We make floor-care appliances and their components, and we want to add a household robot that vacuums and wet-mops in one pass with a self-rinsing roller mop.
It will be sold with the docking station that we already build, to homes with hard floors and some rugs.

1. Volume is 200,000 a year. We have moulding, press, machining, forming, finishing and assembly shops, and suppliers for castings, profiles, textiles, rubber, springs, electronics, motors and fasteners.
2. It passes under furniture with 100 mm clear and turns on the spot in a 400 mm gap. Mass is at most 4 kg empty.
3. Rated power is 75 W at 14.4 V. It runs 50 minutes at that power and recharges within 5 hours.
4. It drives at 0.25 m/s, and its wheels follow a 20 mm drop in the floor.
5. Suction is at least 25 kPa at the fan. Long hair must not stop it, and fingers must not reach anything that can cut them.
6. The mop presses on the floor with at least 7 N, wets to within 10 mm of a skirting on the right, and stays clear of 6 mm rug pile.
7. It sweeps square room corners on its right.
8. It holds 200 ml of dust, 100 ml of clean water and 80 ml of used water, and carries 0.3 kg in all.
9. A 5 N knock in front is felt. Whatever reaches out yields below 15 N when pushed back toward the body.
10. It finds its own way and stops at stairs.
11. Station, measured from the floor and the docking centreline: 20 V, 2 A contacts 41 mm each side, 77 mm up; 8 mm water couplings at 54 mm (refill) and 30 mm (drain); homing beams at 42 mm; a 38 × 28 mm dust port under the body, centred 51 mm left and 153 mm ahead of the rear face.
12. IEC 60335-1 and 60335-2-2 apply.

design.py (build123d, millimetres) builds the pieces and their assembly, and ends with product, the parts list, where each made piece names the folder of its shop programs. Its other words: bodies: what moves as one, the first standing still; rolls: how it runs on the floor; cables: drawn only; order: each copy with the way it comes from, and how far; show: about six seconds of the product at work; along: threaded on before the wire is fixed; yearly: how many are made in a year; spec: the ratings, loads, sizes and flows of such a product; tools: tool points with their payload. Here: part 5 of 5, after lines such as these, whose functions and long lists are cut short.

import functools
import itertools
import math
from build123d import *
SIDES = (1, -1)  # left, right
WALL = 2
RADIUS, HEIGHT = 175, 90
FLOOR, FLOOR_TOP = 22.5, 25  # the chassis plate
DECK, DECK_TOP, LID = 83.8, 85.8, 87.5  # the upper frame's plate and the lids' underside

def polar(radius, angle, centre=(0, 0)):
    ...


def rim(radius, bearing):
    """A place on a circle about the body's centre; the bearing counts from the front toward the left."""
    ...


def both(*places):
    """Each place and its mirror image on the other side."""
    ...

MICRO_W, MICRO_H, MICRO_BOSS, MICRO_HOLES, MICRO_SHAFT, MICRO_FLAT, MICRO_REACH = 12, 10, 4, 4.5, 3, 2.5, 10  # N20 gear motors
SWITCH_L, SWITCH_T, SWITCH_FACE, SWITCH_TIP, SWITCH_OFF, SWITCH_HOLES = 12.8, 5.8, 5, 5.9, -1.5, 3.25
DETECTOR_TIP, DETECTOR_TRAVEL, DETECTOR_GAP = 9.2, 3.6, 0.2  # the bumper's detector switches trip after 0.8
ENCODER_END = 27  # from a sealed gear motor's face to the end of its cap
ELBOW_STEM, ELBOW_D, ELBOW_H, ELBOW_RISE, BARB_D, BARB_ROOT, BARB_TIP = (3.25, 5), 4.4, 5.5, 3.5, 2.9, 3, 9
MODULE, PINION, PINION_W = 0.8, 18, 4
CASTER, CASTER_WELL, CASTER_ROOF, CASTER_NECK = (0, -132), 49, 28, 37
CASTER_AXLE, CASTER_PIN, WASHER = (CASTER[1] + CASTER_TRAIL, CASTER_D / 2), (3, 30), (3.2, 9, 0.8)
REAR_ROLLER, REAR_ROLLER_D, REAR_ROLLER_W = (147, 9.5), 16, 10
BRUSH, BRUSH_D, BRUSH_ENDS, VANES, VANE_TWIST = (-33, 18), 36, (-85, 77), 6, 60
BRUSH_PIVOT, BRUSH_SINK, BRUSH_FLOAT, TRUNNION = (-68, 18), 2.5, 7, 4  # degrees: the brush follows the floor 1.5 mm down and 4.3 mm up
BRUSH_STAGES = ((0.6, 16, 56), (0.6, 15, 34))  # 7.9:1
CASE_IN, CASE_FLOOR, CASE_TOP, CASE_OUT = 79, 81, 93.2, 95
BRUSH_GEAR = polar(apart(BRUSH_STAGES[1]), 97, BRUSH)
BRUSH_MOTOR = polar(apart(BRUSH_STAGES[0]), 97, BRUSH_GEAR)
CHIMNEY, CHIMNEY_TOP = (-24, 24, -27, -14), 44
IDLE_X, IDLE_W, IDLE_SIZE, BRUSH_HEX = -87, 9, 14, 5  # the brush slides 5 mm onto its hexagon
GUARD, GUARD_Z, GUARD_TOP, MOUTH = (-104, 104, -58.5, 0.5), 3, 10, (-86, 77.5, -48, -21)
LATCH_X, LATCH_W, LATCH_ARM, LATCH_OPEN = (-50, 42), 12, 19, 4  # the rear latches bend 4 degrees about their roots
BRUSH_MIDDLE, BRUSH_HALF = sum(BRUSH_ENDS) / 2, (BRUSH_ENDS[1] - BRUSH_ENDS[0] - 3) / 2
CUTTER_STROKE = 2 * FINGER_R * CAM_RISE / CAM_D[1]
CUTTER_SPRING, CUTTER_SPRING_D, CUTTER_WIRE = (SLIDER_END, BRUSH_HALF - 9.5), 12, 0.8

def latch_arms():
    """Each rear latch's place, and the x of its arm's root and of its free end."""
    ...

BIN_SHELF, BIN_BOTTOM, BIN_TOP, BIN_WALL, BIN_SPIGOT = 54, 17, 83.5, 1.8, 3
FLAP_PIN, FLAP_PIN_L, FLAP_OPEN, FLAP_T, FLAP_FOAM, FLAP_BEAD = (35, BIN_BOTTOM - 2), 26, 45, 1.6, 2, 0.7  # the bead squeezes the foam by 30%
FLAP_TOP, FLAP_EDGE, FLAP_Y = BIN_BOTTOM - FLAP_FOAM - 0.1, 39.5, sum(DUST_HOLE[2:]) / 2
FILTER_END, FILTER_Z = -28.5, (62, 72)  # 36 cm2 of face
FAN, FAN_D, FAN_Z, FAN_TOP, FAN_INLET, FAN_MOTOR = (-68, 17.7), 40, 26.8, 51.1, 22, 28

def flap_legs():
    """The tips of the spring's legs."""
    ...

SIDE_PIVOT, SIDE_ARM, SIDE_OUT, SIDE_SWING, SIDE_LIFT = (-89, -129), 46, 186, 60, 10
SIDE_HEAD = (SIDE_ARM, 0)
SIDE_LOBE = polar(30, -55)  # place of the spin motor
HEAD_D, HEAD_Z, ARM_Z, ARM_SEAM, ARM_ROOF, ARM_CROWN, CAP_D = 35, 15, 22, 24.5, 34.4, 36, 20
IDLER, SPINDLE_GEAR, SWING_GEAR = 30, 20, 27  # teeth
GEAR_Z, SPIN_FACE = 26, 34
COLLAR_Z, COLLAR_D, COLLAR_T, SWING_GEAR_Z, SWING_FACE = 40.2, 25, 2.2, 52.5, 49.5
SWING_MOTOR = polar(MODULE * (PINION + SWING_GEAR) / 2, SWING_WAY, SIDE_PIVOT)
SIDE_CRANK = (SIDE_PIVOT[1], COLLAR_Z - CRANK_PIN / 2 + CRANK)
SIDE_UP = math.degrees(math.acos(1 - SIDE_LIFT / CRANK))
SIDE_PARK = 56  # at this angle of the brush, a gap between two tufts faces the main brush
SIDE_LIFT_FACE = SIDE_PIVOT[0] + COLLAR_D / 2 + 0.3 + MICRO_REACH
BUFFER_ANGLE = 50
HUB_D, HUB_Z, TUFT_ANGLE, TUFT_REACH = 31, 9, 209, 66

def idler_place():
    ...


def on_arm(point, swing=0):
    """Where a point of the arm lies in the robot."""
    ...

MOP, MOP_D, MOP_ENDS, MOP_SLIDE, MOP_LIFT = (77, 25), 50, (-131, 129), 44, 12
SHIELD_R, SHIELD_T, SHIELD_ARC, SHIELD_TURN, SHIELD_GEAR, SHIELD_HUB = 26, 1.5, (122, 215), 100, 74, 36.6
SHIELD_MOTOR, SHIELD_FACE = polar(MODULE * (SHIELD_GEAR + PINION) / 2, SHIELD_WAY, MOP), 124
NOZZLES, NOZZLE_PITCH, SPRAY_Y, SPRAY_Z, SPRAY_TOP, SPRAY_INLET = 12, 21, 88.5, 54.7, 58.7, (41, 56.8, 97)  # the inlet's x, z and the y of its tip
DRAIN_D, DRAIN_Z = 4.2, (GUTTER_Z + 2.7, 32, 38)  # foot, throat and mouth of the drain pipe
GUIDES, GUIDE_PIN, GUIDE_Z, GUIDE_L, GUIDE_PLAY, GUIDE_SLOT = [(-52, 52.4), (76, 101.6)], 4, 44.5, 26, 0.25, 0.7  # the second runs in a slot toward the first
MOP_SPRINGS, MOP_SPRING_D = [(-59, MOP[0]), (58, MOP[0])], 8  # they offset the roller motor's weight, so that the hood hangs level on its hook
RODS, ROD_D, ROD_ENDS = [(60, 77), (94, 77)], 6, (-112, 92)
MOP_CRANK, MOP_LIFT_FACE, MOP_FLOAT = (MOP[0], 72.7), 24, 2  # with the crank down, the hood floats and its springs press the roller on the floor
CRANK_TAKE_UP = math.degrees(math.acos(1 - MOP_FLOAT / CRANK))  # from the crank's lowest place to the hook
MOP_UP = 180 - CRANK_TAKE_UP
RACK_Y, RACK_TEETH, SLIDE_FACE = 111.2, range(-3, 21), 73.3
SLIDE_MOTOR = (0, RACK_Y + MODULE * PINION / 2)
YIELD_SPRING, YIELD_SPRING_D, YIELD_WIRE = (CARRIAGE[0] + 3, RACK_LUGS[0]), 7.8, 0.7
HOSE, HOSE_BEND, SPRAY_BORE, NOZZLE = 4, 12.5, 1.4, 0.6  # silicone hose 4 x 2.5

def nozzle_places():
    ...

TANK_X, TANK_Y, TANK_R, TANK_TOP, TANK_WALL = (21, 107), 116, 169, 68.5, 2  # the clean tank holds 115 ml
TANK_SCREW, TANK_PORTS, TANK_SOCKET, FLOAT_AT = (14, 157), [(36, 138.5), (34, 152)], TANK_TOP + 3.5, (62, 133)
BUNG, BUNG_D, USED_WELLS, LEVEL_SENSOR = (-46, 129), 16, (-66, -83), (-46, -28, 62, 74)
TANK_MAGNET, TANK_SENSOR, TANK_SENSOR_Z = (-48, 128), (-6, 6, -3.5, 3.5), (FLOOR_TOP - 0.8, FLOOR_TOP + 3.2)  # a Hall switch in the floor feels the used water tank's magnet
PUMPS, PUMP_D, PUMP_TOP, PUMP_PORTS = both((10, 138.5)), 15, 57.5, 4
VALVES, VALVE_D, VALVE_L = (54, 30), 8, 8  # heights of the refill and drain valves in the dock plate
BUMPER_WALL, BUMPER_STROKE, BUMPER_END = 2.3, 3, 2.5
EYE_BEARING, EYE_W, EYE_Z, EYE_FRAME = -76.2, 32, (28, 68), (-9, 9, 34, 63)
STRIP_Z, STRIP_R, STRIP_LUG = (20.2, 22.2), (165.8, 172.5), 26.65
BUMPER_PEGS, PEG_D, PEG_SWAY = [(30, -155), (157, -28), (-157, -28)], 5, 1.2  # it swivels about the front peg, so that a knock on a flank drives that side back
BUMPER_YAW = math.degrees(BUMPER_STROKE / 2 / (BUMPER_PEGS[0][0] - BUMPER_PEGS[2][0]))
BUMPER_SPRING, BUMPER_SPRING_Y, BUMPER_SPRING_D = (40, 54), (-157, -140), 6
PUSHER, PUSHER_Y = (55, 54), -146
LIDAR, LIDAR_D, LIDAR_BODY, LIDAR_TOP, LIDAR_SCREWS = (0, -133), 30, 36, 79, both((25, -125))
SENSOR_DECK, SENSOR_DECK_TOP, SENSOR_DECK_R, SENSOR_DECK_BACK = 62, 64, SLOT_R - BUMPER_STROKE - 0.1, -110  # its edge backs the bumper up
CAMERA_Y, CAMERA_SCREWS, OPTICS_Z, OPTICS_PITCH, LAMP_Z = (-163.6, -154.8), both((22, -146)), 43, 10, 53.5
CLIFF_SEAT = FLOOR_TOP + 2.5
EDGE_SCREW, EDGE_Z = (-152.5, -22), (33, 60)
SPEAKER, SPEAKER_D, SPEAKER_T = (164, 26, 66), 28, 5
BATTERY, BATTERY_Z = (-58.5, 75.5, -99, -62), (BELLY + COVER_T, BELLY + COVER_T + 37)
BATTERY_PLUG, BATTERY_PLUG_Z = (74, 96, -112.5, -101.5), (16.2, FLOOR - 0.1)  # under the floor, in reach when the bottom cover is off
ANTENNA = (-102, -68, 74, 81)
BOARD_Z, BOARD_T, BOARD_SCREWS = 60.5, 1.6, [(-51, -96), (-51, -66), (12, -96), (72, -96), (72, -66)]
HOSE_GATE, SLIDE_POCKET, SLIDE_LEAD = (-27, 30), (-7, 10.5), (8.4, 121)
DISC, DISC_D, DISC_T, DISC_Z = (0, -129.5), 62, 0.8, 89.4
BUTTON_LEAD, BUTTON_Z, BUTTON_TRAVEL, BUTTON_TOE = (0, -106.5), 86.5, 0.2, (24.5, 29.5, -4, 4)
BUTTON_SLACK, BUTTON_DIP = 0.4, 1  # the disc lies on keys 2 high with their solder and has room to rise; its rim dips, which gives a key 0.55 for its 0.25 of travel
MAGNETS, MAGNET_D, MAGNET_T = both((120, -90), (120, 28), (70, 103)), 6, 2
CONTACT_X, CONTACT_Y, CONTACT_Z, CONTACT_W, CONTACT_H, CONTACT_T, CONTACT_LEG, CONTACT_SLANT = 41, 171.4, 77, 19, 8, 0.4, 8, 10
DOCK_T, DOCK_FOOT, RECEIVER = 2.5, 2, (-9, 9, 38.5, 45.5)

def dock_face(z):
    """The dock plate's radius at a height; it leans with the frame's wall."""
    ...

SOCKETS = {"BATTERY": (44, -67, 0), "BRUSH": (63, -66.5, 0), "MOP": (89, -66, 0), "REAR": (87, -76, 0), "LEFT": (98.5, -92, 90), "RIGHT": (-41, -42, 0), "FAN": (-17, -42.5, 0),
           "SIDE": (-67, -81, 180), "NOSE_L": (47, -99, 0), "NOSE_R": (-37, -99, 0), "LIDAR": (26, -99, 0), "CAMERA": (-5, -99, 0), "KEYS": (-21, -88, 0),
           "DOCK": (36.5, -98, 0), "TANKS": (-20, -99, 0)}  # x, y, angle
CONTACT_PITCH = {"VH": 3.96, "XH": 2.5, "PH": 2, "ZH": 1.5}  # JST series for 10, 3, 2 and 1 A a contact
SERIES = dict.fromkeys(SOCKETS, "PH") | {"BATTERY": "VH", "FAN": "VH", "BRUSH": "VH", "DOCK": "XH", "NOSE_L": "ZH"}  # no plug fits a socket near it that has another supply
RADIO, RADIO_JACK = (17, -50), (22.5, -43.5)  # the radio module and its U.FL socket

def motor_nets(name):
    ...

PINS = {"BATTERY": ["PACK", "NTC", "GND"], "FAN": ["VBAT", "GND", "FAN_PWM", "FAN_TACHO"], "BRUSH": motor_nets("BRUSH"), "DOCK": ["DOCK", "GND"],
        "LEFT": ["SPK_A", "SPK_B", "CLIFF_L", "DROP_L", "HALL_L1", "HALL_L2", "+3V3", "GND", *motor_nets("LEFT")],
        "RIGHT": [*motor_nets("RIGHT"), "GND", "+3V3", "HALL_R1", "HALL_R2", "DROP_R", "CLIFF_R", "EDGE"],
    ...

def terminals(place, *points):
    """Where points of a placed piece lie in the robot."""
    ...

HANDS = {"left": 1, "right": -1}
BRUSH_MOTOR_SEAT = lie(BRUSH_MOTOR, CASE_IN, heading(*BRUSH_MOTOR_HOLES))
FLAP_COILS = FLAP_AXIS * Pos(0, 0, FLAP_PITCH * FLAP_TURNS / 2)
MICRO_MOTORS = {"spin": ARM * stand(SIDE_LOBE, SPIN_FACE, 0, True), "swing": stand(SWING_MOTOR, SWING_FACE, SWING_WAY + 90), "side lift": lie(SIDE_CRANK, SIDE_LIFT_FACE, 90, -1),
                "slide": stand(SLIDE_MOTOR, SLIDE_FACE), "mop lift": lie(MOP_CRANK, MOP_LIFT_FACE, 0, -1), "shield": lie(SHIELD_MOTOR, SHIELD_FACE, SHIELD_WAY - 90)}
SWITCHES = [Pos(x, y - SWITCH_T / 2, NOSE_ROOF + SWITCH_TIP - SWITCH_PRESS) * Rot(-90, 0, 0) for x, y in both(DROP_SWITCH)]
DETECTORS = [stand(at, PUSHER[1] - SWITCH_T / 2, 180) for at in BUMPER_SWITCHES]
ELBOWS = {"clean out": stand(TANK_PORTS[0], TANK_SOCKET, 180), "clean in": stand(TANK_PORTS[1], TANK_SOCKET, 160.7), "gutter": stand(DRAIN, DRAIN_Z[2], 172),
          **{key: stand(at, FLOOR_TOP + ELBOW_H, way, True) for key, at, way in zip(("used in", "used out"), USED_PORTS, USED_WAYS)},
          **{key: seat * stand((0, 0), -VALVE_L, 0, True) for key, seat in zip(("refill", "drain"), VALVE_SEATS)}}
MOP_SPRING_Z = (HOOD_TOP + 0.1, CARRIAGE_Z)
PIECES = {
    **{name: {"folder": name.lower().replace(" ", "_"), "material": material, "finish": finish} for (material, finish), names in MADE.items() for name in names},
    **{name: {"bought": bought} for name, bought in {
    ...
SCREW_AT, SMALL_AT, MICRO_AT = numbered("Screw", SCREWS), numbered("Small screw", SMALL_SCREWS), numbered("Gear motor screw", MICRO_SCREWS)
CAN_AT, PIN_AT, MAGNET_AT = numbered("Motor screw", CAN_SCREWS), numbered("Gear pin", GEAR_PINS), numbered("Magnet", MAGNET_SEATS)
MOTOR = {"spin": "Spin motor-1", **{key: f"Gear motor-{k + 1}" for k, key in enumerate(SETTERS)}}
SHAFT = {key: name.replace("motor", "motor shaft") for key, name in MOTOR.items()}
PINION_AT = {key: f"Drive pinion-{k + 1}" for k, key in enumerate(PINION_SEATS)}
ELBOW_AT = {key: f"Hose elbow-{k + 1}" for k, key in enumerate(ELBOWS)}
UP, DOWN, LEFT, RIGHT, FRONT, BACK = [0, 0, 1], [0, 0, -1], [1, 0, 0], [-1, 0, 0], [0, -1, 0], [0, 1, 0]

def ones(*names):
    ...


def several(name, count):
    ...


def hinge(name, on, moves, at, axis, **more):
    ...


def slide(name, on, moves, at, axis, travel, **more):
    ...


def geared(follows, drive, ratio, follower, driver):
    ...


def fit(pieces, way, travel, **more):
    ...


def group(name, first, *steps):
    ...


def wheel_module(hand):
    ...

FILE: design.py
def main_brush():
    housing, case, guard = ones("Brush housing", "Brush gearcase", "Brush guard")
    return {
        "bodies": {"brush housing": [housing, case, guard, "Outer ring-3", *PIN_AT["brush"], *ones("Gearcase cover", "Brush motor", "Idle outer ring", "Idle block", "Brush lip", "Bellows"),
                                     *CAN_AT["brush"], *SCREW_AT["gearcase"]],
                   "main brush": ["Inner ring-3", *ones("Brush drive gear", "Brush socket", "Brush core", "Brush vanes", "Brush plug", "Brush pin", "Idle inner ring", "Hair comb")],
                   "hair cutter": ones("Cutter slide", "Hair blade"), "flap": ones("Emptying flap", "Flap seal"),
                   "brush gear": ["Brush gear-1"], "brush rotor": ones("Brush motor shaft", "Brush pinion"), "impeller": ["Impeller-1"]},
        "joins": [[case, housing, "weld"], ["Outer ring-3", case, "press"], ["Inner ring-3", "Brush drive gear-1", "press"], [guard, housing, "snap"],
                  *[[foam, "Chassis-1", "glue"] for foam in several("Muffler", 2)],
                  *[[*ones(a, b), how] for a, b, how in (
                      ("Brush pinion", "Brush motor shaft", "press"), ("Brush vanes", "Brush core", "press"), ("Brush socket", "Brush core", "glue"), ("Brush plug", "Brush core", "glue"),
                      ("Brush pin", "Brush plug", "press"), ("Idle inner ring", "Brush pin", "press"), ("Idle outer ring", "Idle block", "press"), ("Brush lip", "Brush guard", "glue"),
                      ("Hair blade", "Cutter slide", "glue"), ("Hair comb", "Brush core", "glue"), ("Bellows", "Brush housing", "press"), ("Bin seal", "Bin lid", "glue"), ("Bin seal", "Dust bin", "press"),
                      ("Bin lid", "Dust bin", "snap"), ("Flap seal", "Emptying flap", "glue"), ("Flap pin", "Dust bin", "press"), ("Fan mount", "Chassis", "press"), ("Fan", "Fan mount", "press"), ("Fan gasket", "Fan", "glue"),
                      ("Fan grille", "Fan", "press"))]],
        "joints": [hinge("brush float", "frame", "brush housing", (0, *BRUSH_PIVOT), LEFT, range=[-BRUSH_SINK, BRUSH_FLOAT], lifted=True, holds_by="load"),  # on a floor it rests on the guard's skids
                   hinge("main brush", "brush housing", "main brush", (0, *BRUSH), LEFT),
                   hinge("brush gear", "brush housing", "brush gear", (CASE_TOP, *BRUSH_GEAR), LEFT), hinge("brush rotor", "brush housing", "brush rotor", (CASE_IN, *BRUSH_MOTOR), LEFT),
                   hinge("fan", "frame", "impeller", (*FAN, FAN_Z), UP), slide("hair cutter", "main brush", "hair cutter", (BRUSH_MIDDLE, *BRUSH), LEFT, CUTTER_STROKE),
                   hinge("flap", "frame", "flap", (FLAP_PIN[0], FLAP_Y, FLAP_PIN[1]), BACK, range=[0, FLAP_OPEN], lifted=True)],  # it opens into the station's port
        "stops": [{"joint": "brush float", "at": -BRUSH_SINK, "between": [case, "Bottom cover-1"]}, {"joint": "brush float", "at": BRUSH_FLOAT, "between": [case, "Chassis-1"]},
                  {"joint": "flap", "at": FLAP_OPEN, "between": ones("Emptying flap", "Dust bin")}],
        "followers": [{"joint": "hair cutter", "between": ones("Cutter slide", "Idle block"), "toward": -1}],
        "springs": [{"copy": "Cutter spring-1", **{end: [on, [BRUSH_MIDDLE + x, *BRUSH]] for end, on, x in zip(("from", "to"), ("hair cutter", "main brush"), CUTTER_SPRING)}},
                    {"copy": "Flap spring-1", **{end: [on, list(at)] for end, on, at in zip(("from", "to"), ("frame", "flap"), terminals(FLAP_COILS, *flap_legs()))}}],
        "limbs": [{"name": f"{hand} guard latch", "of": guard, "box": [[min(root, end) - 0.5 * (x > 0), y - 0.2, 0], [max(root, end) + 0.5 * (x < 0), y + 5.8, BRUSH[1] + 4]],
                   "at": [root, y + 1.8, GUARD_TOP], "axis": DOWN if x > 0 else UP, "range": [0, LATCH_OPEN]} for hand, (x, y, root, end) in zip(("right", "left"), latch_arms())],
        "couples": [geared("brush gear", "main brush", -BRUSH_STAGES[1][2] / BRUSH_STAGES[1][1], "Brush gear-1", "Brush drive gear-1"),
                    geared("brush rotor", "brush gear", -BRUSH_STAGES[0][2] / BRUSH_STAGES[0][1], "Brush pinion-1", "Brush gear-1")],
        "bends": [["Bellows-1", "Dust bin-1"]],
        "drives": [{"joint": "main brush", "by": ones("Brush motor", "Brush motor shaft"), "rated": 0.055, "peak": 0.27, "speed": 7200},
                   {"joint": "fan", "by": ones("Fan", "Impeller"), "rated": 0.004, "peak": 0.008, "speed": 600000}],
        "order": [group("brush module", housing, fit(case, LEFT, 10), fit(["Outer ring-3", "Inner ring-3"], DOWN, 30, path=[[-8, 0, 0], [0, 0, -30]]), fit(PIN_AT["brush"], LEFT, 20),
                        fit(ones("Brush motor", "Brush motor shaft"), RIGHT, 16), fit(CAN_AT["brush"], LEFT, 20), fit("Brush drive gear-1", LEFT, 25), fit("Brush gear-1", LEFT, 15),
                        fit("Brush pinion-1", LEFT, 10), fit("Gearcase cover-1", LEFT, 10), fit(SCREW_AT["gearcase"], LEFT, 12), fit("Bellows-1", UP, 10)),
                  fit("@brush module", DOWN, 75), fit("Fan mount-1", UP, 70), fit(ones("Fan", "Impeller"), UP, 75), fit("Fan grille-1", UP, 40), fit("Fan gasket-1", UP, 40), fit(several("Muffler", 2), UP, 65)]}


def side_brush():
    arm, floor, frame, hub, gear = ones("Side arm", "Side arm floor", "Side frame", "Swing hub", "Swing gear")
    head, tufts = on_arm(SIDE_HEAD), several("Tuft", 3)
    return {
        "bodies": {"swing hub": [hub, gear],  # the hub slips in the gear when the arm is pushed
                   "swing rotor": [SHAFT["swing"], PINION_AT["swing"]], "side crank": [SHAFT["side lift"], "Lift crank-1"],
                   "side arm": [arm, floor, MOTOR["spin"], *ones("Arm cap", "Arm buffer", "Idler pin", "Lift collar"), *MICRO_AT["spin"], *SMALL_AT["side arm"]],
                   "side brush": [*ones("Spindle", "Side brush", "Brush washer"), *tufts, *SMALL_AT["side brush"]], "idler": ["Idler-1"], "spin rotor": [SHAFT["spin"], PINION_AT["spin"]]},
        "joins": [["Arm cap-1", arm, "glue"], ["Arm buffer-1", floor, "glue"], ["Lift collar-1", arm, "glue"],
                  ["Lift crank-1", SHAFT["side lift"], "press"], *[[tuft, "Side brush-1", "overmould"] for tuft in tufts]],
        "joints": [hinge("side swing", "frame", "swing hub", (*SIDE_PIVOT, ARM_Z), DOWN, range=[0, SIDE_SWING]), hinge("swing rotor", "frame", "swing rotor", (*SWING_MOTOR, SWING_FACE), DOWN),
                   hinge("side lift", "frame", "side crank", (SIDE_LIFT_FACE, *SIDE_CRANK), LEFT, range=[0, SIDE_UP], after={"side swing": SIDE_SWING}),
                   slide("side arm rise", "swing hub", "side arm", (*SIDE_PIVOT, ARM_CROWN), UP, SIDE_LIFT, after={"side swing": SIDE_SWING}),
                   hinge("side brush", "side arm", "side brush", (*head, GEAR_Z), UP), hinge("idler", "side arm", "idler", (*on_arm(idler_place()), GEAR_Z), UP),
                   hinge("spin rotor", "side arm", "spin rotor", (*on_arm(SIDE_LOBE), SPIN_FACE), UP)],
        "stops": [{"joint": "side swing", "at": at, "between": [hub, "Lidar deck-1"]} for at in (0, SIDE_SWING)] + [{"joint": "side arm rise", "at": SIDE_LIFT, "between": ["Lift collar-1", hub]}],
        "couples": [geared("swing rotor", "side swing", -SWING_GEAR / PINION, PINION_AT["swing"], gear), geared("idler", "side brush", -SPINDLE_GEAR / IDLER, "Idler-1", "Spindle-1"),
                    geared("spin rotor", "idler", -IDLER / PINION, PINION_AT["spin"], "Idler-1")],
        "bends": [[tuft, under] for tuft in tufts for under in ones("Brush guard", "Bottom cover")],  # swung in, the bristles sweep over the guard's skid; lifted, they lie against the cover
        "followers": [{"joint": "side arm rise", "between": ["Lift collar-1", "Lift crank-1"], "toward": -1}],
        "drives": [{"joint": "side brush", "by": [MOTOR["spin"], SHAFT["spin"]], "rated": 0.03, "peak": 0.1, "speed": 1080},
                   {"joint": "side swing", "by": [MOTOR["swing"], SHAFT["swing"]], "rated": 0.18, "peak": 0.2, "speed": 120},
                   {"joint": "side lift", "by": [MOTOR["side lift"], SHAFT["side lift"]], "rated": 0.15, "peak": 0.25, "speed": 180}],
        "order": [group("side arm", arm, fit([MOTOR["spin"], SHAFT["spin"]], UP, 15), fit(MICRO_AT["spin"], DOWN, 15), fit(PINION_AT["spin"], DOWN, 12), fit("Idler-1", DOWN, 12), fit("Spindle-1", DOWN, 12),
                        group("arm floor", floor, fit("Idler pin-1", UP, 10), fit("Arm buffer-1", [*polar(1, SIDE_OUT + BUFFER_ANGLE), 0], 8)), fit("@arm floor", DOWN, 20), fit(SMALL_AT["side arm"], DOWN, 10),
                        fit("Arm cap-1", UP, 5), fit("Lift collar-1", UP, 5)),
                  group("side drives", frame, fit([MOTOR["swing"], SHAFT["swing"]], DOWN, 40), fit(MICRO_AT["swing"], UP, 15), fit(PINION_AT["swing"], UP, 10),
                        fit([MOTOR["side lift"], SHAFT["side lift"]], LEFT, 15), fit(MICRO_AT["side lift"], RIGHT, 15), fit("Lift crank-1", RIGHT, 10)),
                  fit("@side drives", UP, 65), fit(SCREW_AT["side frame"], UP, 40), fit("@side arm", [*polar(1, SIDE_OUT + 20), 0], 80), fit(hub, UP, 45), fit(gear, UP, 15), fit("Swing rod-1", UP, 45)]}

def mop():
    hood, carriage, rack, sleeve, cap, tube = ones("Mop hood", "Mop carriage", "Mop rack", "Motor sleeve", "End cap", "Roller tube")
    rods, pins, springs = several("Guide rod", 2), several("Guide pin", 2), several("Mop spring", 2)
    return {
        "bodies": {"rack": [rack], "carriage": [carriage, MOTOR["mop lift"], *MICRO_AT["mop lift"]], "slide rotor": [SHAFT["slide"], PINION_AT["slide"]], "mop crank": [SHAFT["mop lift"], "Lift crank-2"],
                   "hood": [hood, sleeve, cap, MOTOR["shield"], ELBOW_AT["gutter"], *pins, *ones("Mop outer ring", "Spray bar", "Spray lid", "Gutter", "Strainer", "Scraper", "Motor cap", "Mop motor", "Shaft seal"),
                            *several("Mop motor screw", 2), *several("Sealing washer", 2), *MICRO_AT["shield"], *SMALL_AT["scraper"], *SMALL_AT["sleeve"]],
                   "roller": [tube, *ones("Mop inner ring", "Roller pile", "Drive plug", "Idle plug", "Mop motor shaft")],
                   "shield": ones("Mop shield", "Shield gear", "Shield ring"), "shield rotor": [SHAFT["shield"], PINION_AT["shield"]]},
        "joins": [*[[pin, hood, "press"] for pin in pins], ["Lift crank-2", SHAFT["mop lift"], "press"], [ELBOW_AT["gutter"], hood, "press"],
                  *[[PINION_AT[key], SHAFT[key], "press"] for key in PINION_AT],
                  *[[*ones(a, b), how] for a, b, how in (
                      ("Spray bar", "Mop hood", "glue"), ("Spray lid", "Spray bar", "weld"), ("Motor cap", "Motor sleeve", "press"), ("Shaft seal", "Motor sleeve", "press"),
                      ("Roller pile", "Roller tube", "glue"), ("Drive plug", "Roller tube", "glue"), ("Idle plug", "Roller tube", "glue"), ("Shield gear", "Mop shield", "press"),
                      ("Shield ring", "Mop shield", "press"), ("Mop outer ring", "End cap", "press"), ("End cap", "Mop hood", "snap"), ("Gutter", "Mop hood", "snap"), ("Strainer", "Gutter", "press"))]],
        "joints": [slide("mop slide", "frame", "rack", (0, *RODS[1]), RIGHT, MOP_SLIDE), hinge("slide rotor", "frame", "slide rotor", (*SLIDE_MOTOR, SLIDE_FACE), DOWN),
                   slide("mop yield", "rack", "carriage", (0, *RODS[1]), LEFT, MOP_SLIDE, after={"mop slide": MOP_SLIDE}),
                   hinge("mop lift", "carriage", "mop crank", (MOP_LIFT_FACE, *MOP_CRANK), RIGHT, range=[-CRANK_TAKE_UP, MOP_UP], lifted=True),  # on a floor the crank leaves the hook below 0
                   slide("hood rise", "carriage", "hood", (*GUIDES[0], GUIDE_Z), UP, MOP_LIFT, range=[-MOP_FLOAT, MOP_LIFT], lifted=True),
                   hinge("mop roller", "hood", "roller", (0, *MOP), LEFT), hinge("shield", "hood", "shield", (0, *MOP), LEFT, range=[0, SHIELD_TURN], after={"mop lift": MOP_UP}),
                   hinge("shield rotor", "hood", "shield rotor", (SHIELD_FACE, *SHIELD_MOTOR), LEFT)],
        "stops": [{"joint": "mop slide", "at": at, "between": [carriage, "Chassis-1"]} for at in (0, MOP_SLIDE)]
                 + [{"joint": "mop yield", "at": at, "between": [carriage, other]} for at, other in ((0, rack), (MOP_SLIDE, "Chassis-1"))]
                 + [{"joint": "shield", "at": at, "between": ["Shield gear-1", sleeve]} for at in (0, SHIELD_TURN)] + [{"joint": "mop lift", "at": MOP_UP, "between": ["Lift crank-2", carriage]}],
        "couples": [geared("slide rotor", "mop slide", math.degrees(2 / MODULE / PINION), PINION_AT["slide"], rack),
                    geared("shield rotor", "shield", -SHIELD_GEAR / PINION, PINION_AT["shield"], "Shield gear-1")],
        "followers": [{"joint": "hood rise", "between": [hood, "Lift crank-2"], "toward": -1}],
        "springs": [*[{"copy": spring, "from": ["hood", [*at, MOP_SPRING_Z[0]]], "to": ["carriage", [*at, MOP_SPRING_Z[1]]]} for spring, at in zip(springs, MOP_SPRINGS)],
                    {"copy": "Yield spring-1", "from": ["carriage", [YIELD_SPRING[0], *RODS[1]]], "to": ["rack", [YIELD_SPRING[1], *RODS[1]]]}],
        "drives": [{"joint": "mop roller", "by": ones("Mop motor", "Mop motor shaft"), "rated": 0.3, "peak": 1, "speed": 1200},
                   {"joint": "mop slide", "by": [MOTOR["slide"], SHAFT["slide"]], "rated": 18, "peak": 31, "speed": 22},
                   {"joint": "mop lift", "by": [MOTOR["mop lift"], SHAFT["mop lift"]], "rated": 0.15, "peak": 0.25, "speed": 180},
                   {"joint": "shield", "by": [MOTOR["shield"], SHAFT["shield"]], "rated": 0.55, "peak": 0.9, "speed": 44}],
        "order": [fit([MOTOR["slide"], SHAFT["slide"]], DOWN, 60), fit(MICRO_AT["slide"], UP, 15), fit(PINION_AT["slide"], UP, 10),
                  group("carriage", carriage, fit([MOTOR["mop lift"], SHAFT["mop lift"]], LEFT, 15), fit(MICRO_AT["mop lift"], RIGHT, 15), fit("Lift crank-2", RIGHT, 10),
                        fit(rack, BACK, 30), fit("Yield spring-1", DOWN, 12)),
                  group("hood", hood, group("spray", "Spray bar-1", fit("Spray lid-1", UP, 5)), fit("@spray", UP, 10), fit(ELBOW_AT["gutter"], UP, 10), fit("Scraper-1", DOWN, 20), fit(SMALL_AT["scraper"], DOWN, 12),
                        group("gutter", "Gutter-1", fit("Strainer-1", UP, 15)), fit("@gutter", DOWN, 20),
                        fit([MOTOR["shield"], SHAFT["shield"]], RIGHT, 15), fit(MICRO_AT["shield"], LEFT, 15), fit(PINION_AT["shield"], LEFT, 10),
                        group("shield", "Mop shield-1", fit("Shield gear-1", LEFT, 8)), fit("@shield", LEFT, 280), fit("Shield ring-1", RIGHT, 8),
                        group("sleeve", sleeve, fit("Shaft seal-1", RIGHT, 8), fit(ones("Mop motor", "Mop motor shaft"), LEFT, 100), fit(several("Sealing washer", 2), RIGHT, 10),
                              fit(several("Mop motor screw", 2), RIGHT, 10), fit("Motor cap-1", LEFT, 8)),
                        fit("@sleeve", LEFT, 100), fit(SMALL_AT["sleeve"], UP, 10),
                        group("roller", tube, fit("Drive plug-1", LEFT, 90), fit("Idle plug-1", RIGHT, 15), fit("Roller pile-1", LEFT, 270)),  # the pile is rolled round the tube
                        fit("@roller", RIGHT, 280),
                        group("end cap", cap, fit(ones("Mop outer ring", "Mop inner ring"), LEFT, 15)), fit("@end cap", RIGHT, 25),
                        fit("@carriage", UP, 30, path=[[7, 0, 0], [0, 0, 30]]), fit(springs[0], RIGHT, 15), fit(springs[1], LEFT, 35), fit(pins, UP, 45)),
                  fit("@hood", DOWN, 90), fit(rods, RIGHT, 210)]}


def water():
    """Tanks, pumps and the dock plate; all hoses are pushed on while the chassis is open."""
    clean, used, dock = ones("Clean tank lid", "Used water lid", "Dock plate")
    contacts, valves, sleeves = several("Charging contact", 2), several("Dock valve", 2), several("Port sleeve", 2)
    on_lid, on_floor, on_valves = ([ELBOW_AT[key] for key in keys] for keys in (("clean out", "clean in"), ("used in", "used out"), ("refill", "drain")))
    return {
        "bodies": {},
        "joins": [[clean, "Clean tank-1", "weld"], [used, "Used water tank-1", "weld"], ["Float switch-1", clean, "glue"], ["Bung-1", used, "press"], ["Level sensor-1", "Chassis-1", "glue"],
                  ["Tank sensor-1", "Chassis-1", "glue"], [*MAGNET_AT["tank"], "Used water tank-1", "glue"],
                  ["Vent membrane-1", clean, "glue"], ["Vent membrane-2", used, "glue"], *[[elbow, clean, "press"] for elbow in on_lid], *[[elbow, "Chassis-1", "glue"] for elbow in on_floor],
                  *[[sleeve, other, "press"] for sleeve, elbow in zip(sleeves, on_floor) for other in (elbow, "Used water tank-1")], *[[elbow, valve, "press"] for elbow, valve in zip(on_valves, valves)],
                  *[[piece, dock, "glue"] for piece in [*contacts, *valves, "Dock receiver-1"]], *[[f"Pump cradle-{k}", other, "press"] for k in (1, 2) for other in ("Chassis-1", f"Pump-{k}")]],
        "order": [fit(several("Pump cradle", 2), UP, 60), fit(several("Pump", 2), UP, 60), fit(on_floor, UP, 60), fit(sleeves, UP, 10), fit("Level sensor-1", BACK, 10), fit("Tank sensor-1", UP, 60),
                  group("clean tank", "Clean tank-1", fit(clean, UP, 45), fit("Float switch-1", UP, 45), fit("Vent membrane-1", UP, 5), fit(on_lid, UP, 10)),
                  fit("@clean tank", UP, 60), fit(SCREW_AT["tank"], UP, 15),
                  group("dock", dock, fit([*contacts, *valves, "Dock receiver-1"], BACK, 12), fit(on_valves, FRONT, 10)), fit("@dock", BACK, 30), fit(SMALL_AT["dock"], UP, 60),
                  group("used water tank", "Used water tank-1", fit(used, UP, 55), fit("Vent membrane-2", UP, 5), fit("Bung-1", UP, 8), fit(MAGNET_AT["tank"], DOWN, 5))]}


def casters():
    return {
        "bodies": {"caster": [*ones("Caster fork", "Caster pin", "Caster washer"), *SCREW_AT["caster"]], "caster wheel": ["Caster wheel-1"], "rear roller": ["Rear roller-1"]},
        "joins": [["Caster pin-1", "Caster fork-1", "press"], ["Roller pin-1", "Rear cover-1", "press"]],
        "joints": [hinge("caster swivel", "frame", "caster", (*CASTER, CASTER_ROOF), UP), hinge("caster wheel", "caster", "caster wheel", (0, *CASTER_AXLE), LEFT),
                   hinge("rear roller", "frame", "rear roller", (0, *REAR_ROLLER), LEFT)],
        "order": [group("caster", "Caster fork-1", fit("Caster wheel-1", DOWN, 25), fit("Caster pin-1", LEFT, 40)), fit("@caster", DOWN, 25), fit("Caster washer-1", UP, 10), fit(SCREW_AT["caster"], UP, 12)]}


def body():
    bumper, deck, frame = ones("Bumper", "Lidar deck", "Upper frame")
    magnets, springs, pads = several("Magnet", 2 * len(MAGNETS)), several("Bumper spring", 2), several("Battery pad", 2)
    switches, plungers = several("Bumper switch", 2), several("Bumper switch plunger", 2)
    fixed, front, rear = magnets[:6], magnets[6:10], magnets[10:]
    return {
        "bodies": {"bumper": [bumper, *ones("Bumper strip", "Short strip", "Front window", "Side window"), *SMALL_AT["strips"]], "lidar rotor": ["Lidar rotor-1"],
                   "button": ones("Button ring", "Button disc"),
                   **{f"{hand} bumper plunger": [plunger] for hand, plunger in zip(HANDS, plungers)}},
        "joins": [*[[sensor, "Chassis-1", "snap"] for sensor in several("Cliff sensor", 4) + ["Carpet sensor-1"]], *[[piece, "Chassis-1", "glue"] for piece in ["Speaker-1", *pads]],
                  *[[piece, deck, "glue"] for piece in [*switches, "Antenna-1"]],
                  ["Front window-1", bumper, "glue"], ["Side window-1", bumper, "glue"], ["Button disc-1", "Button ring-1", "glue"], ["Wiper-1", "Bottom cover-1", "press"],
                  *[[piece, frame, "glue"] for piece in fixed], *[[magnet, "Front lid-1", "glue"] for magnet in front], *[[magnet, "Rear lid-1", "glue"] for magnet in rear],
                  *[[a, b, "magnet"] for a, b in zip(front + rear, fixed)], [*MAGNET_AT["bin"], "Dust bin-1", "glue"]],
        "joints": [{"name": "bumper", "type": "turn-slide", "on": "frame", "moves": "bumper", "at": [*BUMPER_PEGS[0], STRIP_Z[0]], "axis": BACK, "about": UP,
                    "range": {"slide": [0, BUMPER_STROKE], "turn": [-BUMPER_YAW, BUMPER_YAW]}, "after": {"bumper.slide": BUMPER_STROKE / 2}},
                   hinge("lidar", "frame", "lidar rotor", (*LIDAR, SENSOR_DECK), UP),
                   slide("button", "frame", "button", (*DISC, DECK_TOP), DOWN, BUTTON_TRAVEL, range=[-BUTTON_SLACK, BUTTON_TRAVEL], holds_by="hand"),  # it rocks onto either key, whose spring brings it back
                   *[slide(f"{hand} bumper switch", "frame", f"{hand} bumper plunger", (side * PUSHER[0], PUSHER_Y, PUSHER[1]), BACK, DETECTOR_TRAVEL) for hand, side in HANDS.items()]],
        "stops": [{"joint": "bumper.slide", "at": at, "between": ["Bumper strip-1", "Chassis-1"]} for at in (0, BUMPER_STROKE)]
                 + [{"joint": "button", "at": at, "between": ["Button ring-1", other]} for at, other in ((-BUTTON_SLACK, "Button board-1"), (BUTTON_TRAVEL, frame))],
        "followers": [{"joint": f"{hand} bumper switch", "between": [plunger, bumper], "toward": -1} for hand, plunger in zip(HANDS, plungers)],
        "springs": [{"copy": spring, "from": ["bumper", [x, BUMPER_SPRING_Y[0], z]], "to": ["frame", [x, BUMPER_SPRING_Y[1] - 0.1, z]]} for spring, (x, z) in zip(springs, both(BUMPER_SPRING))],
        "drives": [{"joint": "lidar", "by": ones("Lidar", "Lidar rotor"), "rated": 0.001, "peak": 0.003, "speed": 2160}],
        "order": [fit("Edge sensor-1", UP, 50), fit(SCREW_AT["edge"], UP, 15), fit("Speaker-1", UP, 25), fit("Main board-1", UP, 30), fit(SCREW_AT["board"], UP, 15),
                  group("sensors", deck, *[fit(list(both_parts), DOWN, 10) for both_parts in zip(switches, plungers)], fit("Antenna-1", BACK, 5), fit(ones("Camera", "Camera optics", "Camera lamp"), DOWN, 10),
                        fit(SCREW_AT["camera"], UP, 12), fit(ones("Lidar", "Lidar rotor"), UP, 25), fit(SCREW_AT["lidar"], UP, 12)),
                  fit("@sensors", UP, 55), fit(SCREW_AT["deck"], UP, 25),
                  group("bumper", bumper, fit("Front window-1", FRONT, 12), fit("Side window-1", [*rim(-1, EYE_BEARING), 0], 10), fit(springs, BACK, 10)),
                  fit("@bumper", UP, 75, path=[[0, -16, 0], [0, 0, 75]]), fit(ones("Bumper strip", "Short strip"), DOWN, 20), fit(SMALL_AT["strips"], DOWN, 12),
                  group("top", frame, fit(fixed, UP, 6), fit("Button ring-1", UP, 8), fit("Button board-1", UP, 8), fit(several("Wafer screw", 2), UP, 10), fit("Button disc-1", UP, 5)),
                  fit("@top", UP, 75), fit(SCREW_AT["frame"], UP, 12), fit("@used water tank", UP, 60),
                  group("rear lid", "Rear lid-1", fit(rear, DOWN, 5)), fit("@rear lid", UP, 10), fit(pads, DOWN, 45), fit("Battery-1", DOWN, 45), fit("Battery plug-1", DOWN, 12),
                  group("bottom", "Bottom cover-1", fit("Wiper-1", DOWN, 12)), fit("@bottom", DOWN, 30),
                  group("rear", "Rear cover-1", fit("Rear roller-1", DOWN, 20), fit("Roller pin-1", LEFT, 20)), fit("@rear", DOWN, 25), fit(SCREW_AT["covers"], DOWN, 15),
                  group("main brush", "Brush core-1", fit("Brush vanes-1", LEFT, 165), fit("Cutter slide-1", RIGHT, 115), fit("Hair blade-1", UP, 20), fit("Hair comb-1", UP, 15),
                        fit("Cutter spring-1", LEFT, 55), fit("Brush socket-1", LEFT, 15), fit("Brush plug-1", RIGHT, 15), fit("Brush pin-1", RIGHT, 15),
                        group("idle end", "Idle block-1", fit(ones("Idle outer ring", "Idle inner ring"), LEFT, 8)), fit("@idle end", RIGHT, 10)),
                  fit("@main brush", DOWN, 45, path=[[-BRUSH_HEX - 0.3, 0, 0], [0, 0, -45]]),
                  group("guard", "Brush guard-1", fit("Brush lip-1", DOWN, 5)), fit("@guard", DOWN, 25),
                  group("side brush", "Side brush-1", *[fit(f"Tuft-{k + 1}", [*polar(1, TUFT_ANGLE + 120 * k), 0], 10) for k in range(3)]),  # the tufts lie in the hub's mould
                  fit("@side brush", DOWN, 10), fit("Brush washer-1", DOWN, 6), fit(SMALL_AT["side brush"], DOWN, 10),
                  group("flap", "Emptying flap-1", fit("Flap seal-1", UP, 5)),
                  group("bin", "Dust bin-1", fit(MAGNET_AT["bin"], FRONT, 5), fit("@flap", DOWN, 8), fit("Flap spring-1", DOWN, 8), fit("Flap pin-1", BACK, 30), fit("Filter-1", UP, 30),
                        group("bin lid", "Bin lid-1", fit("Bin seal-1", DOWN, 15)), fit("@bin lid", UP, 18)),
                  fit("@bin", UP, 80),
                  group("lid", "Front lid-1", fit(front, DOWN, 5)), fit("@lid", UP, 10)]}


MODULES = [casters(), wheel_module("left"), wheel_module("right"), main_brush(), side_brush(), mop(), water(), body()]


def gathered(key):
    return [entry for module in MODULES for entry in module.get(key, [])]


def stations(places):
    """A place that begins with a body's name moves with that body."""
    return [(s[0], Vector(*s[1:])) if isinstance(s[0], str) else ("frame", Vector(*s)) for s in places]


def cable(d, finish, through):
    return {"d": d, "finish": finish, "through": [[on, [round(v, 2) for v in at], [round(v, 3) for v in way]] for on, at, way in through]}


def lead(d, *places, finish="black rubber"):
    """A cable that runs smoothly through its stations."""
    held = stations(places)
    steps = [(b - a).normalized() for (_, a), (_, b) in zip(held, held[1:])]
    return cable(d, finish, [(on, at, (a + b).normalized()) for (on, at), a, b in zip(held, steps[:1] + steps, steps + steps[-1:])])


def hose(*corners):
    """A hose that runs straight from corner to corner, and rounds each at its bending radius."""
    held = stations(corners)
    through = [(*held[0], (held[1][1] - held[0][1]).normalized())]
    for (_, before), (on, at), (_, after) in zip(held, held[1:], held[2:]):
        back, ahead = (before - at).normalized(), (after - at).normalized()
        half = math.radians(back.get_angle(ahead)) / 2
        reach, sag = HOSE_BEND / math.tan(half), HOSE_BEND / math.sin(half) - HOSE_BEND
        arc = [(on, at + back * reach, -back), (on, at + (back + ahead).normalized() * sag, (ahead - back).normalized()), (on, at + ahead * reach, ahead)]
        through += arc[(arc[0][1] - through[-1][1]).length < 1:]
    return cable(HOSE, "clear", [*through, (*held[-1], ahead)])


def plug(socket, *nets):
    """The first two stations of a cable that leaves those pins of a socket of the main board."""
    (x, y, angle), pins = SOCKETS[socket], PINS[socket]
    along = sum(2 * pins.index(net) + 1 - len(pins) for net in nets) / max(len(nets), 1) * CONTACT_PITCH[SERIES[socket]] / 2
    return [(*polar(along, angle, (x, y)), BOARD_Z + BOARD_T + rise) for rise in (0, 6)]


def wires(socket, nets, *stations, ends, on="frame", d=1):
    """A red and a black wire side by side, from two pins of a socket to their two terminals."""
    beside = lambda s, way: (*s[:-3], *[v + way * 0.35 * d for v in s[-3:]])
    return [lead(d, *plug(socket, net), *[beside(s, way) for s in stations], (on, *end), finish=finish) for net, way, end, finish in zip(nets, SIDES, ends, ("red rubber", "black rubber"))]


def motor_lead(key, on, socket, bridge, *places, end=(0, 0, -ENCODER_END)):
    """The six cores of a gear motor with its encoder."""
    return lead(2, *plug(socket, *motor_nets(bridge)), *places, (on, *terminals(MICRO_MOTORS[key], end)[0]))


def switch_wires(place, socket, net, *places):
    return wires(socket, (net, "GND"), *places, ends=terminals(place, (0, -5, SWITCH_T / 2), (5.08, -5, SWITCH_T / 2)))


def barb(key, reach=BARB_ROOT):
    """A place on the line of an elbow's barb."""
    return terminals(ELBOWS[key], (reach, 0, ELBOW_RISE))[0]


def pump_port(side, outward, z=PUMP_TOP + 0.2):
    """A place over a pump's inlet, the outer port, or over its outlet."""
    return (side * (PUMPS[0][0] + outward * PUMP_PORTS), PUMPS[0][1], z)


# Supply: the 14.4 V pack (16.8 V full, protection, thermistor) feeds VBAT, 6.5 A at most, through a 10 A fuse and the main switch, a MOSFET.
# The front key turns that switch on, and the controller holds it on or lets it go; switched off, the robot draws only microamps.
# The dock's 20 V, 2 A charges the pack at 1.5 A ahead of that switch without the controller's help, and also feeds the 5 V converter, so a flat robot wakes on its station.
# That step-down converter makes 5 V, 3 A (computer, lidar, camera, pumps, carpet sensor, speaker), and a regulator 3.3 V, 0.6 A (controller, radio, sensors, Hall encoders, switches).
# Each brushed motor has a DRV8871 bridge with a current limit: 0.94 A for a wheel, 1.9 A for the roller, 3.2 A for the main brush, 0.21 A for a small gear motor, which gets 12 V by PWM.
# The swing, slide, lift and shield motors creep onto a stop once after switching on, and go by their encoders from there. A shunt tells a jam of the main brush.
#   socket BATTERY, 10 A: pack                 socket LEFT: left wheel motor, encoder and drop switch, left cliff sensor, speaker
#   socket BRUSH, 10 A: main brush motor       socket RIGHT: right wheel motor, encoder and drop switch, right cliff sensor, edge sensor
#   socket FAN, 10 A: VBAT, PWM and tacho      socket SIDE: spin motor, and swing and lift motors with their encoders
#   socket DOCK, 3 A: charging contacts        socket MOP: roller, lift and shield motors with their encoders
#   socket REAR: slide motor and encoder, two pumps on low-side MOSFETs, tank sensor      socket TANKS: float switch, level sensor, dock receiver
#   sockets NOSE_L, NOSE_R: bumper switches, front cliff sensors, carpet sensor      sockets LIDAR, CAMERA, KEYS: those units and the button board
# No drive has a brake. A button or a dropped wheel puts all bridges to sleep. Without the bin, fan and brushes stay off; without the used water tank, the pumps.
# The motors' screws are thread-locked, and ties hold the harness at its stations; neither is drawn
AFT = [(92, -66, 78), (94, -45, 80), (94, -10, 79), (97, 30, 78), (96, 80, 78), (97, 112, 77)]  # the harness that crosses the mop bay
ASTERN = [(-12, -97, 77), (30, -90, 81.5), (76, -84, 81.5), *AFT]  # and its way from the board's front edge
PLUG_Y, PLUG_Z = sum(BATTERY_PLUG[2:]) / 2, sum(BATTERY_PLUG_Z) / 2
PACK_WIRES = [("PACK", 2, -1.6, "red rubber"), ("NTC", 1, 0, "white rubber"), ("GND", 2, 1.6, "black rubber")]  # net, diameter, place in the row; the thick ones are AWG 18
LOOP_Y, LOOP_Z, LOOP_X = 109.5, 77, (86, -70)  # the two hoses roll in loops behind the hood as it slides and lifts
CABLES = [
    *[lead(d, *plug("BATTERY", net), (48 + a, -76, 79), (62 + a, -95, 79), (67 + a, -106.5, 68), (66 + a, -107, 50), (65 + a, -108, 30), (66.5, PLUG_Y + a, 21.5), (BATTERY_PLUG[0], PLUG_Y + a, PLUG_Z), finish=finish)
      for net, d, a, finish in PACK_WIRES],
    *[lead(d, (BATTERY_PLUG[1], PLUG_Y + a, PLUG_Z), (101, PLUG_Y + a, PLUG_Z), (109 - a, -100, PLUG_Z), (102, -92 - a, PLUG_Z), (84, -88 - a, 19), (BATTERY[1], -88 - a, 19), finish=finish)
      for _, d, a, finish in PACK_WIRES],
    *wires("BRUSH", motor_nets("BRUSH"), (56, -60, 79), (41, -51, 77), (33.5, -46, 68), ("brush housing", 32.5, -41, 58), ends=terminals(BRUSH_MOTOR_SEAT, *both((9, 0, -41))), on="brush housing", d=1.6),
    lead(3, *plug("FAN"), (-28, -42, 80), (-48, -37, 77), (-62, -35, 66), (-69, -33.5, 52), (-78, -16, 47), (-80, -4, 47), (-77, 1, 45)),
    lead(3, *plug("LEFT", *motor_nets("LEFT")), (94, -81, 77), (78, -72, 80), (62, -56, 80), (62, -40, 80), ("left arm", 97.5, -50, 74.5)),
    lead(3, *plug("RIGHT", *motor_nets("RIGHT")), (-50, -40, 77), (-60, -39, 79), ("right arm", -96, -46, 68)),
    *switch_wires(SWITCHES[0], "LEFT", "DROP_L", (105, -94, 74), (111, -88, 66), (115, -72, 57), (123, -60, 48)),
    *switch_wires(SWITCHES[1], "RIGHT", "DROP_R", (-52, -46, 75), (-75, -60, 72), (-97, -67, 66), (-108, -68, 55), (-118, -61, 48)),
    lead(1.8, *plug("LEFT", "CLIFF_L"), (106, -100, 75), (118, -96, 73), (135, -85, 68), (149, -62, 66), (155, -28, 65), (159, -4, 48), (160.3, 0, CLIFF_SEAT + 2)),
    *wires("LEFT", ("SPK_A", "SPK_B"), (107, -96, 78), (130, -87, 73), (148, -66, 69), (152, -35, 69), (153, 8, 68), (154, 23, 66), ends=[(SPEAKER[0] - SPEAKER_T, SPEAKER[1], SPEAKER[2] + a) for a in (3, -3)]),
    lead(1.8, *plug("RIGHT", "CLIFF_R"), (-48, -49, 77), (-72, -66, 78), (-110, -78, 76), (-139, -79, 72), (-151, -58, 70), (-155, -30, 70), (-158, -6, 60), (-160.3, 0, CLIFF_SEAT + 2)),
    lead(1.8, *plug("RIGHT", "EDGE"), (-45, -51, 79), (-72, -69, 80), (-110, -80, 79), (-139, -80, 75), (-152, -60, 72), (-157, -47, 68), (-158, -42, EDGE_Z[1] + WALL)),
    *wires("SIDE", motor_nets("SPIN"), (-73, -82, 77), (-83, -84, 80), (-95, -89, 79), ("side arm", -107, -104, 68), ends=terminals(MICRO_MOTORS["spin"], *both((4, 0, -27))), on="side arm"),
    motor_lead("swing", "frame", "SIDE", "SWING", (-63, -87, 74), (-64, -94, 67), (-65, -102, 54), (-64, -112, 42), (-58, -128, 35), (-61, -143, 33), (-68, -149.5, 29), (-73, -150, 24), end=(-2.5, -MICRO_H / 2, 1.3 - ENCODER_END)),
    motor_lead("side lift", "frame", "SIDE", "RAISE", (-59, -87, 75), (-60, -93, 68), (-60, -101, 58), (-48, -110, 56.5), (-36, -122, 51), (-32, -129, 46)),
    *switch_wires(DETECTORS[0], "NOSE_L", "BUMP_L", (53, -103, 73), (58, -107, 67), (58, -108, 58), (52, -122, 54)),
    lead(1.8, *plug("NOSE_L", "CLIFF_FL"), (56, -102, 74), (62, -107, 67), (62, -108, 56), (61, -120, 47), (54, -140, 39), (51, -148, CLIFF_SEAT + 2)),
    *switch_wires(DETECTORS[1], "NOSE_R", "BUMP_R", (-45, -102, 73), (-50, -107, 67), (-52, -108, 59), (-58, -122, 55)),
    lead(1.8, *plug("NOSE_R", "CLIFF_FR"), (-34, -102, 74), (-28, -107, 67), (-27, -108, 56), (-27, -120, 46), (-33, -135, 38), (-46, -144, 35), (-51, -148, CLIFF_SEAT + 2)),
    lead(1.8, *plug("NOSE_R", "CARPET"), (-30, -101, 76), (-24, -107, 68), (-24, -108, 56), (-25, -118, 45), (-35, -126, 36), (-40, -129, FLOOR_TOP + 3)),
    lead(3, *plug("LIDAR"), (20, -102, 75), (13, -107, 67), (10, -107.5, 56), (4, -111, 46), (0, -117, 44.5)),
    lead(3, *plug("CAMERA"), (-11, -102, 75), (-18, -107, 67), (-20, -108, 56), (-22, -122, 48), (-23, -142, 45), (-22, CAMERA_Y[1], 45)),
    lead(2, *plug("KEYS"), (-19, -80, 77), (-14, -58, 79), (4, -50, 80), (18, -66, 80), (10, -92, 78), (1, -103.5, 78.5), (*BUTTON_LEAD, DECK - 1), (*BUTTON_LEAD, BUTTON_Z)),  # slack to plug it in under the raised frame
    lead(1.1, (*RADIO_JACK, BOARD_Z + BOARD_T), (*RADIO_JACK, BOARD_Z + 8), (0, -62, 73), (-30, -80, 76), (-56, -102, 78), (ANTENNA[1] - 2, SENSOR_DECK_BACK + 0.3, ANTENNA[2] + 3)),
    motor_lead("mop lift", "carriage", "MOP", "LIFT", (82, -57, 77), (81, -30, 79), (82.5, 20, 76), (82, 38, 73), (74, 46.5, 71), (50, 46.5, 71), (22, 50, 70.5),
               ("carriage", 46, 63, 70.5), end=(-MICRO_W / 2, 1.5, 1.3 - ENCODER_END)),
    motor_lead("shield", "hood", "MOP", "SHIELD", (86, -57, 79), (84, -30, 79), (85, 20, 76), (84, 39, 73), (74, 46.5, 68), (52, 46.5, 62), ("hood", 78, 52, 56), ("hood", 90, 57, 57)),
    lead(3, *plug("MOP", "ROLLER_B", "HALL_MOP"), (98, -56, 80.5), (99, -30, 80.5), (99, 10, 79), (98, 38, 74), (103, 47, 76), (114, 47, 77), ("hood", 138, 49, 54), ("hood", 147, 60, 44),
         ("hood", 149, 69, 29), ("hood", 143, 71, 25), ("hood", 134, 71, 25)),
    motor_lead("slide", "frame", "REAR", "SLIDE", *AFT, (86, 120, 78), (48, 120, 81.5), (20, 121, 81.5), (10.5, 121, 80), (*SLIDE_LEAD, 74), (*SLIDE_LEAD, 48), (5, 119.5, 40), (0.5, 118.4, 41)),
    *[wire for nets, rest, ends in (
        (("+5V", "PUMP_1"), [(86, 122, 75), (48, 123, 73), (23, 126, 72.5), (16, 128, 64)], [(PUMPS[0][0] + a, 130.2, 50) for a in (2, -2)]),
        (("+5V", "PUMP_2"), [(86, 124, 77), (48, 127, 74), (22, 128.5, 72.5), (8, 128.5, 66), (-5, 128.3, 60)], [(PUMPS[1][0] + a, 130.2, 50) for a in (2, -2)]))
      for wire in wires("REAR", nets, *AFT, *rest, ends=ends)],
    lead(1.2, *plug("REAR", "USED_IN"), *AFT, (86, 125, 81), (48, 127, 82), (0, 129, 82), (-16, 125, 82), (-19.5, 120, 72), (-19.5, 120, 40), (-22, 124, 29), (-30, TANK_MAGNET[1], 27),
         (TANK_MAGNET[0] + TANK_SENSOR[1], TANK_MAGNET[1], 26.6)),
    lead(1.8, *plug("TANKS", "CLEAN_FULL"), *ASTERN, (86, 126, 79), (68, 131, 79), (*FLOAT_AT, TANK_TOP + TANK_WALL + 2)),
    lead(1.2, *plug("TANKS", "USED_FULL"), *ASTERN, (86, 125, 81), (48, 127, 82), (0, 129, 82), (-16, 125, 82), (-19.5, 119, 74), (-23, 116.1, 69), (LEVEL_SENSOR[1], 116, 68)),
    lead(1.8, *plug("TANKS", "HOME_L"), *ASTERN, (87, 127, 81), (55, 145, 81), (22, 150, 81), (7, 154, 72), (6, 158, 54), (6, 162, 43), (6, dock_face(RECEIVER[2]) - 7, 42)),
    *[lead(1.8, *plug("DOCK", net), (42, -95, 79), *ASTERN[2:], *rest, finish=finish) for net, rest, finish in (
        ("DOCK", [(88, 128, 76), (62, 148, 76), (42, 158, 77), (31.8, 163.6, CONTACT_Z)], "red rubber"),
        ("GND", [(88, 130, 78), (60, 151, 79), (20, 161, 81), (-16, 165, 79), (-31.8, 163.8, CONTACT_Z)], "black rubber"))],
    # water: refill valve, clean tank, pump, spray bar; gutter, pump, used water tank, drain valve
    hose(barb("refill"), barb("refill", TANK_SOCKET + ELBOW_RISE - VALVES[0]), barb("clean in")),
    hose(barb("clean out"), pump_port(1, 1, TANK_SOCKET + ELBOW_RISE), pump_port(1, 1)),
    hose(pump_port(1, -1), pump_port(1, -1, LOOP_Z), (18, LOOP_Y, LOOP_Z), ("carriage", LOOP_X[0], LOOP_Y, LOOP_Z), ("hood", LOOP_X[0], LOOP_Y, 31), ("hood", SPRAY_INLET[0], LOOP_Y, 31),
         ("hood", SPRAY_INLET[0], LOOP_Y, SPRAY_INLET[1]), ("hood", SPRAY_INLET[0], SPRAY_Y + 4.2, SPRAY_INLET[1])),
    hose(("hood", *barb("gutter")), ("hood", *barb("gutter", 16)), ("hood", LOOP_X[1], LOOP_Y, DRAIN_Z[2] + ELBOW_RISE), (LOOP_X[1], LOOP_Y, LOOP_Z), (pump_port(-1, 1)[0], LOOP_Y, LOOP_Z),
         pump_port(-1, 1, LOOP_Z), pump_port(-1, 1)),
    hose(pump_port(-1, -1), pump_port(-1, -1, LOOP_Z - 1.5), (*barb("used in", 33.5)[:2], LOOP_Z - 1.5), barb("used in", 33.5), barb("used in")),
    hose(barb("used out"), barb("used out", 33), barb("drain", 14), barb("drain")),
]

product = {
    "name": "Robot vacuum with roller mop",
    "yearly": 200000,
    "pieces": PIECES,
    "bodies": {"frame": ["Chassis-1"], **{name: members for module in MODULES for name, members in module["bodies"].items()}},
    **{key: gathered(key) for key in ("joins", "joints", "stops", "couples", "followers", "springs", "bends", "limbs", "drives")},
    "rolls": {"along": FRONT, "wheels": [["left wheel", "Tyre-1"], ["right wheel", "Tyre-2"], ["caster wheel", "Caster wheel-1"]]},
    "tools": [{"on": "Dust bin-1", "at": [0, 20, BIN_SHELF], "payload_kg": 0.3}],
    "cables": CABLES,
    "order": [{"put": ["Chassis-1"]}, fit(several("Cliff sensor", 4) + ["Carpet sensor-1"], UP, 70), *[fit([f"Switch-{k}", f"Switch plunger-{k}"], UP, 60) for k in (1, 2)], *gathered("order")],
    "show": [{"move": {"roll": 120, "main brush": 720, "side brush": 720, "mop roller": 360, "lidar": 720, "fan": 1440}, "seconds": 1.5, "steady": True},
             {"move": {"roll": 240, "main brush": 1440, "side brush": 1440 + SIDE_PARK, "mop roller": 720, "lidar": 1440, "fan": 2880, "mop slide": MOP_SLIDE}, "seconds": 1.5, "steady": True},
             {"move": {"bumper.slide": BUMPER_STROKE, "mop slide": 0, "side swing": SIDE_SWING}, "seconds": 1},
             {"move": {"bumper.slide": 0, "roll": 160, "mop lift": MOP_UP, "side lift": SIDE_UP}, "seconds": 1},
             {"move": {"shield": SHIELD_TURN, "roll": 80, "main brush": 2160, "lidar": 2160}, "seconds": 1}],
    "spec": {"size": [None, None, HEIGHT], "grams": 4000, "volts": 14.4, "watts": 75,
             "flows": [{"of": "air", "bar": 0, "in": [0, BRUSH[0] + 12, CHIMNEY_TOP - 4], "out": [-60, 3, FILTER_Z[1] + 5], "bore": 9},
                       {"of": "water", "bar": 0.2, "in": [SPRAY_INLET[0], SPRAY_INLET[2] - 0.5, SPRAY_INLET[1]], "out": [*nozzle_places()[0], SPRAY_Z - 2.5], "bore": 0.5}]},
}
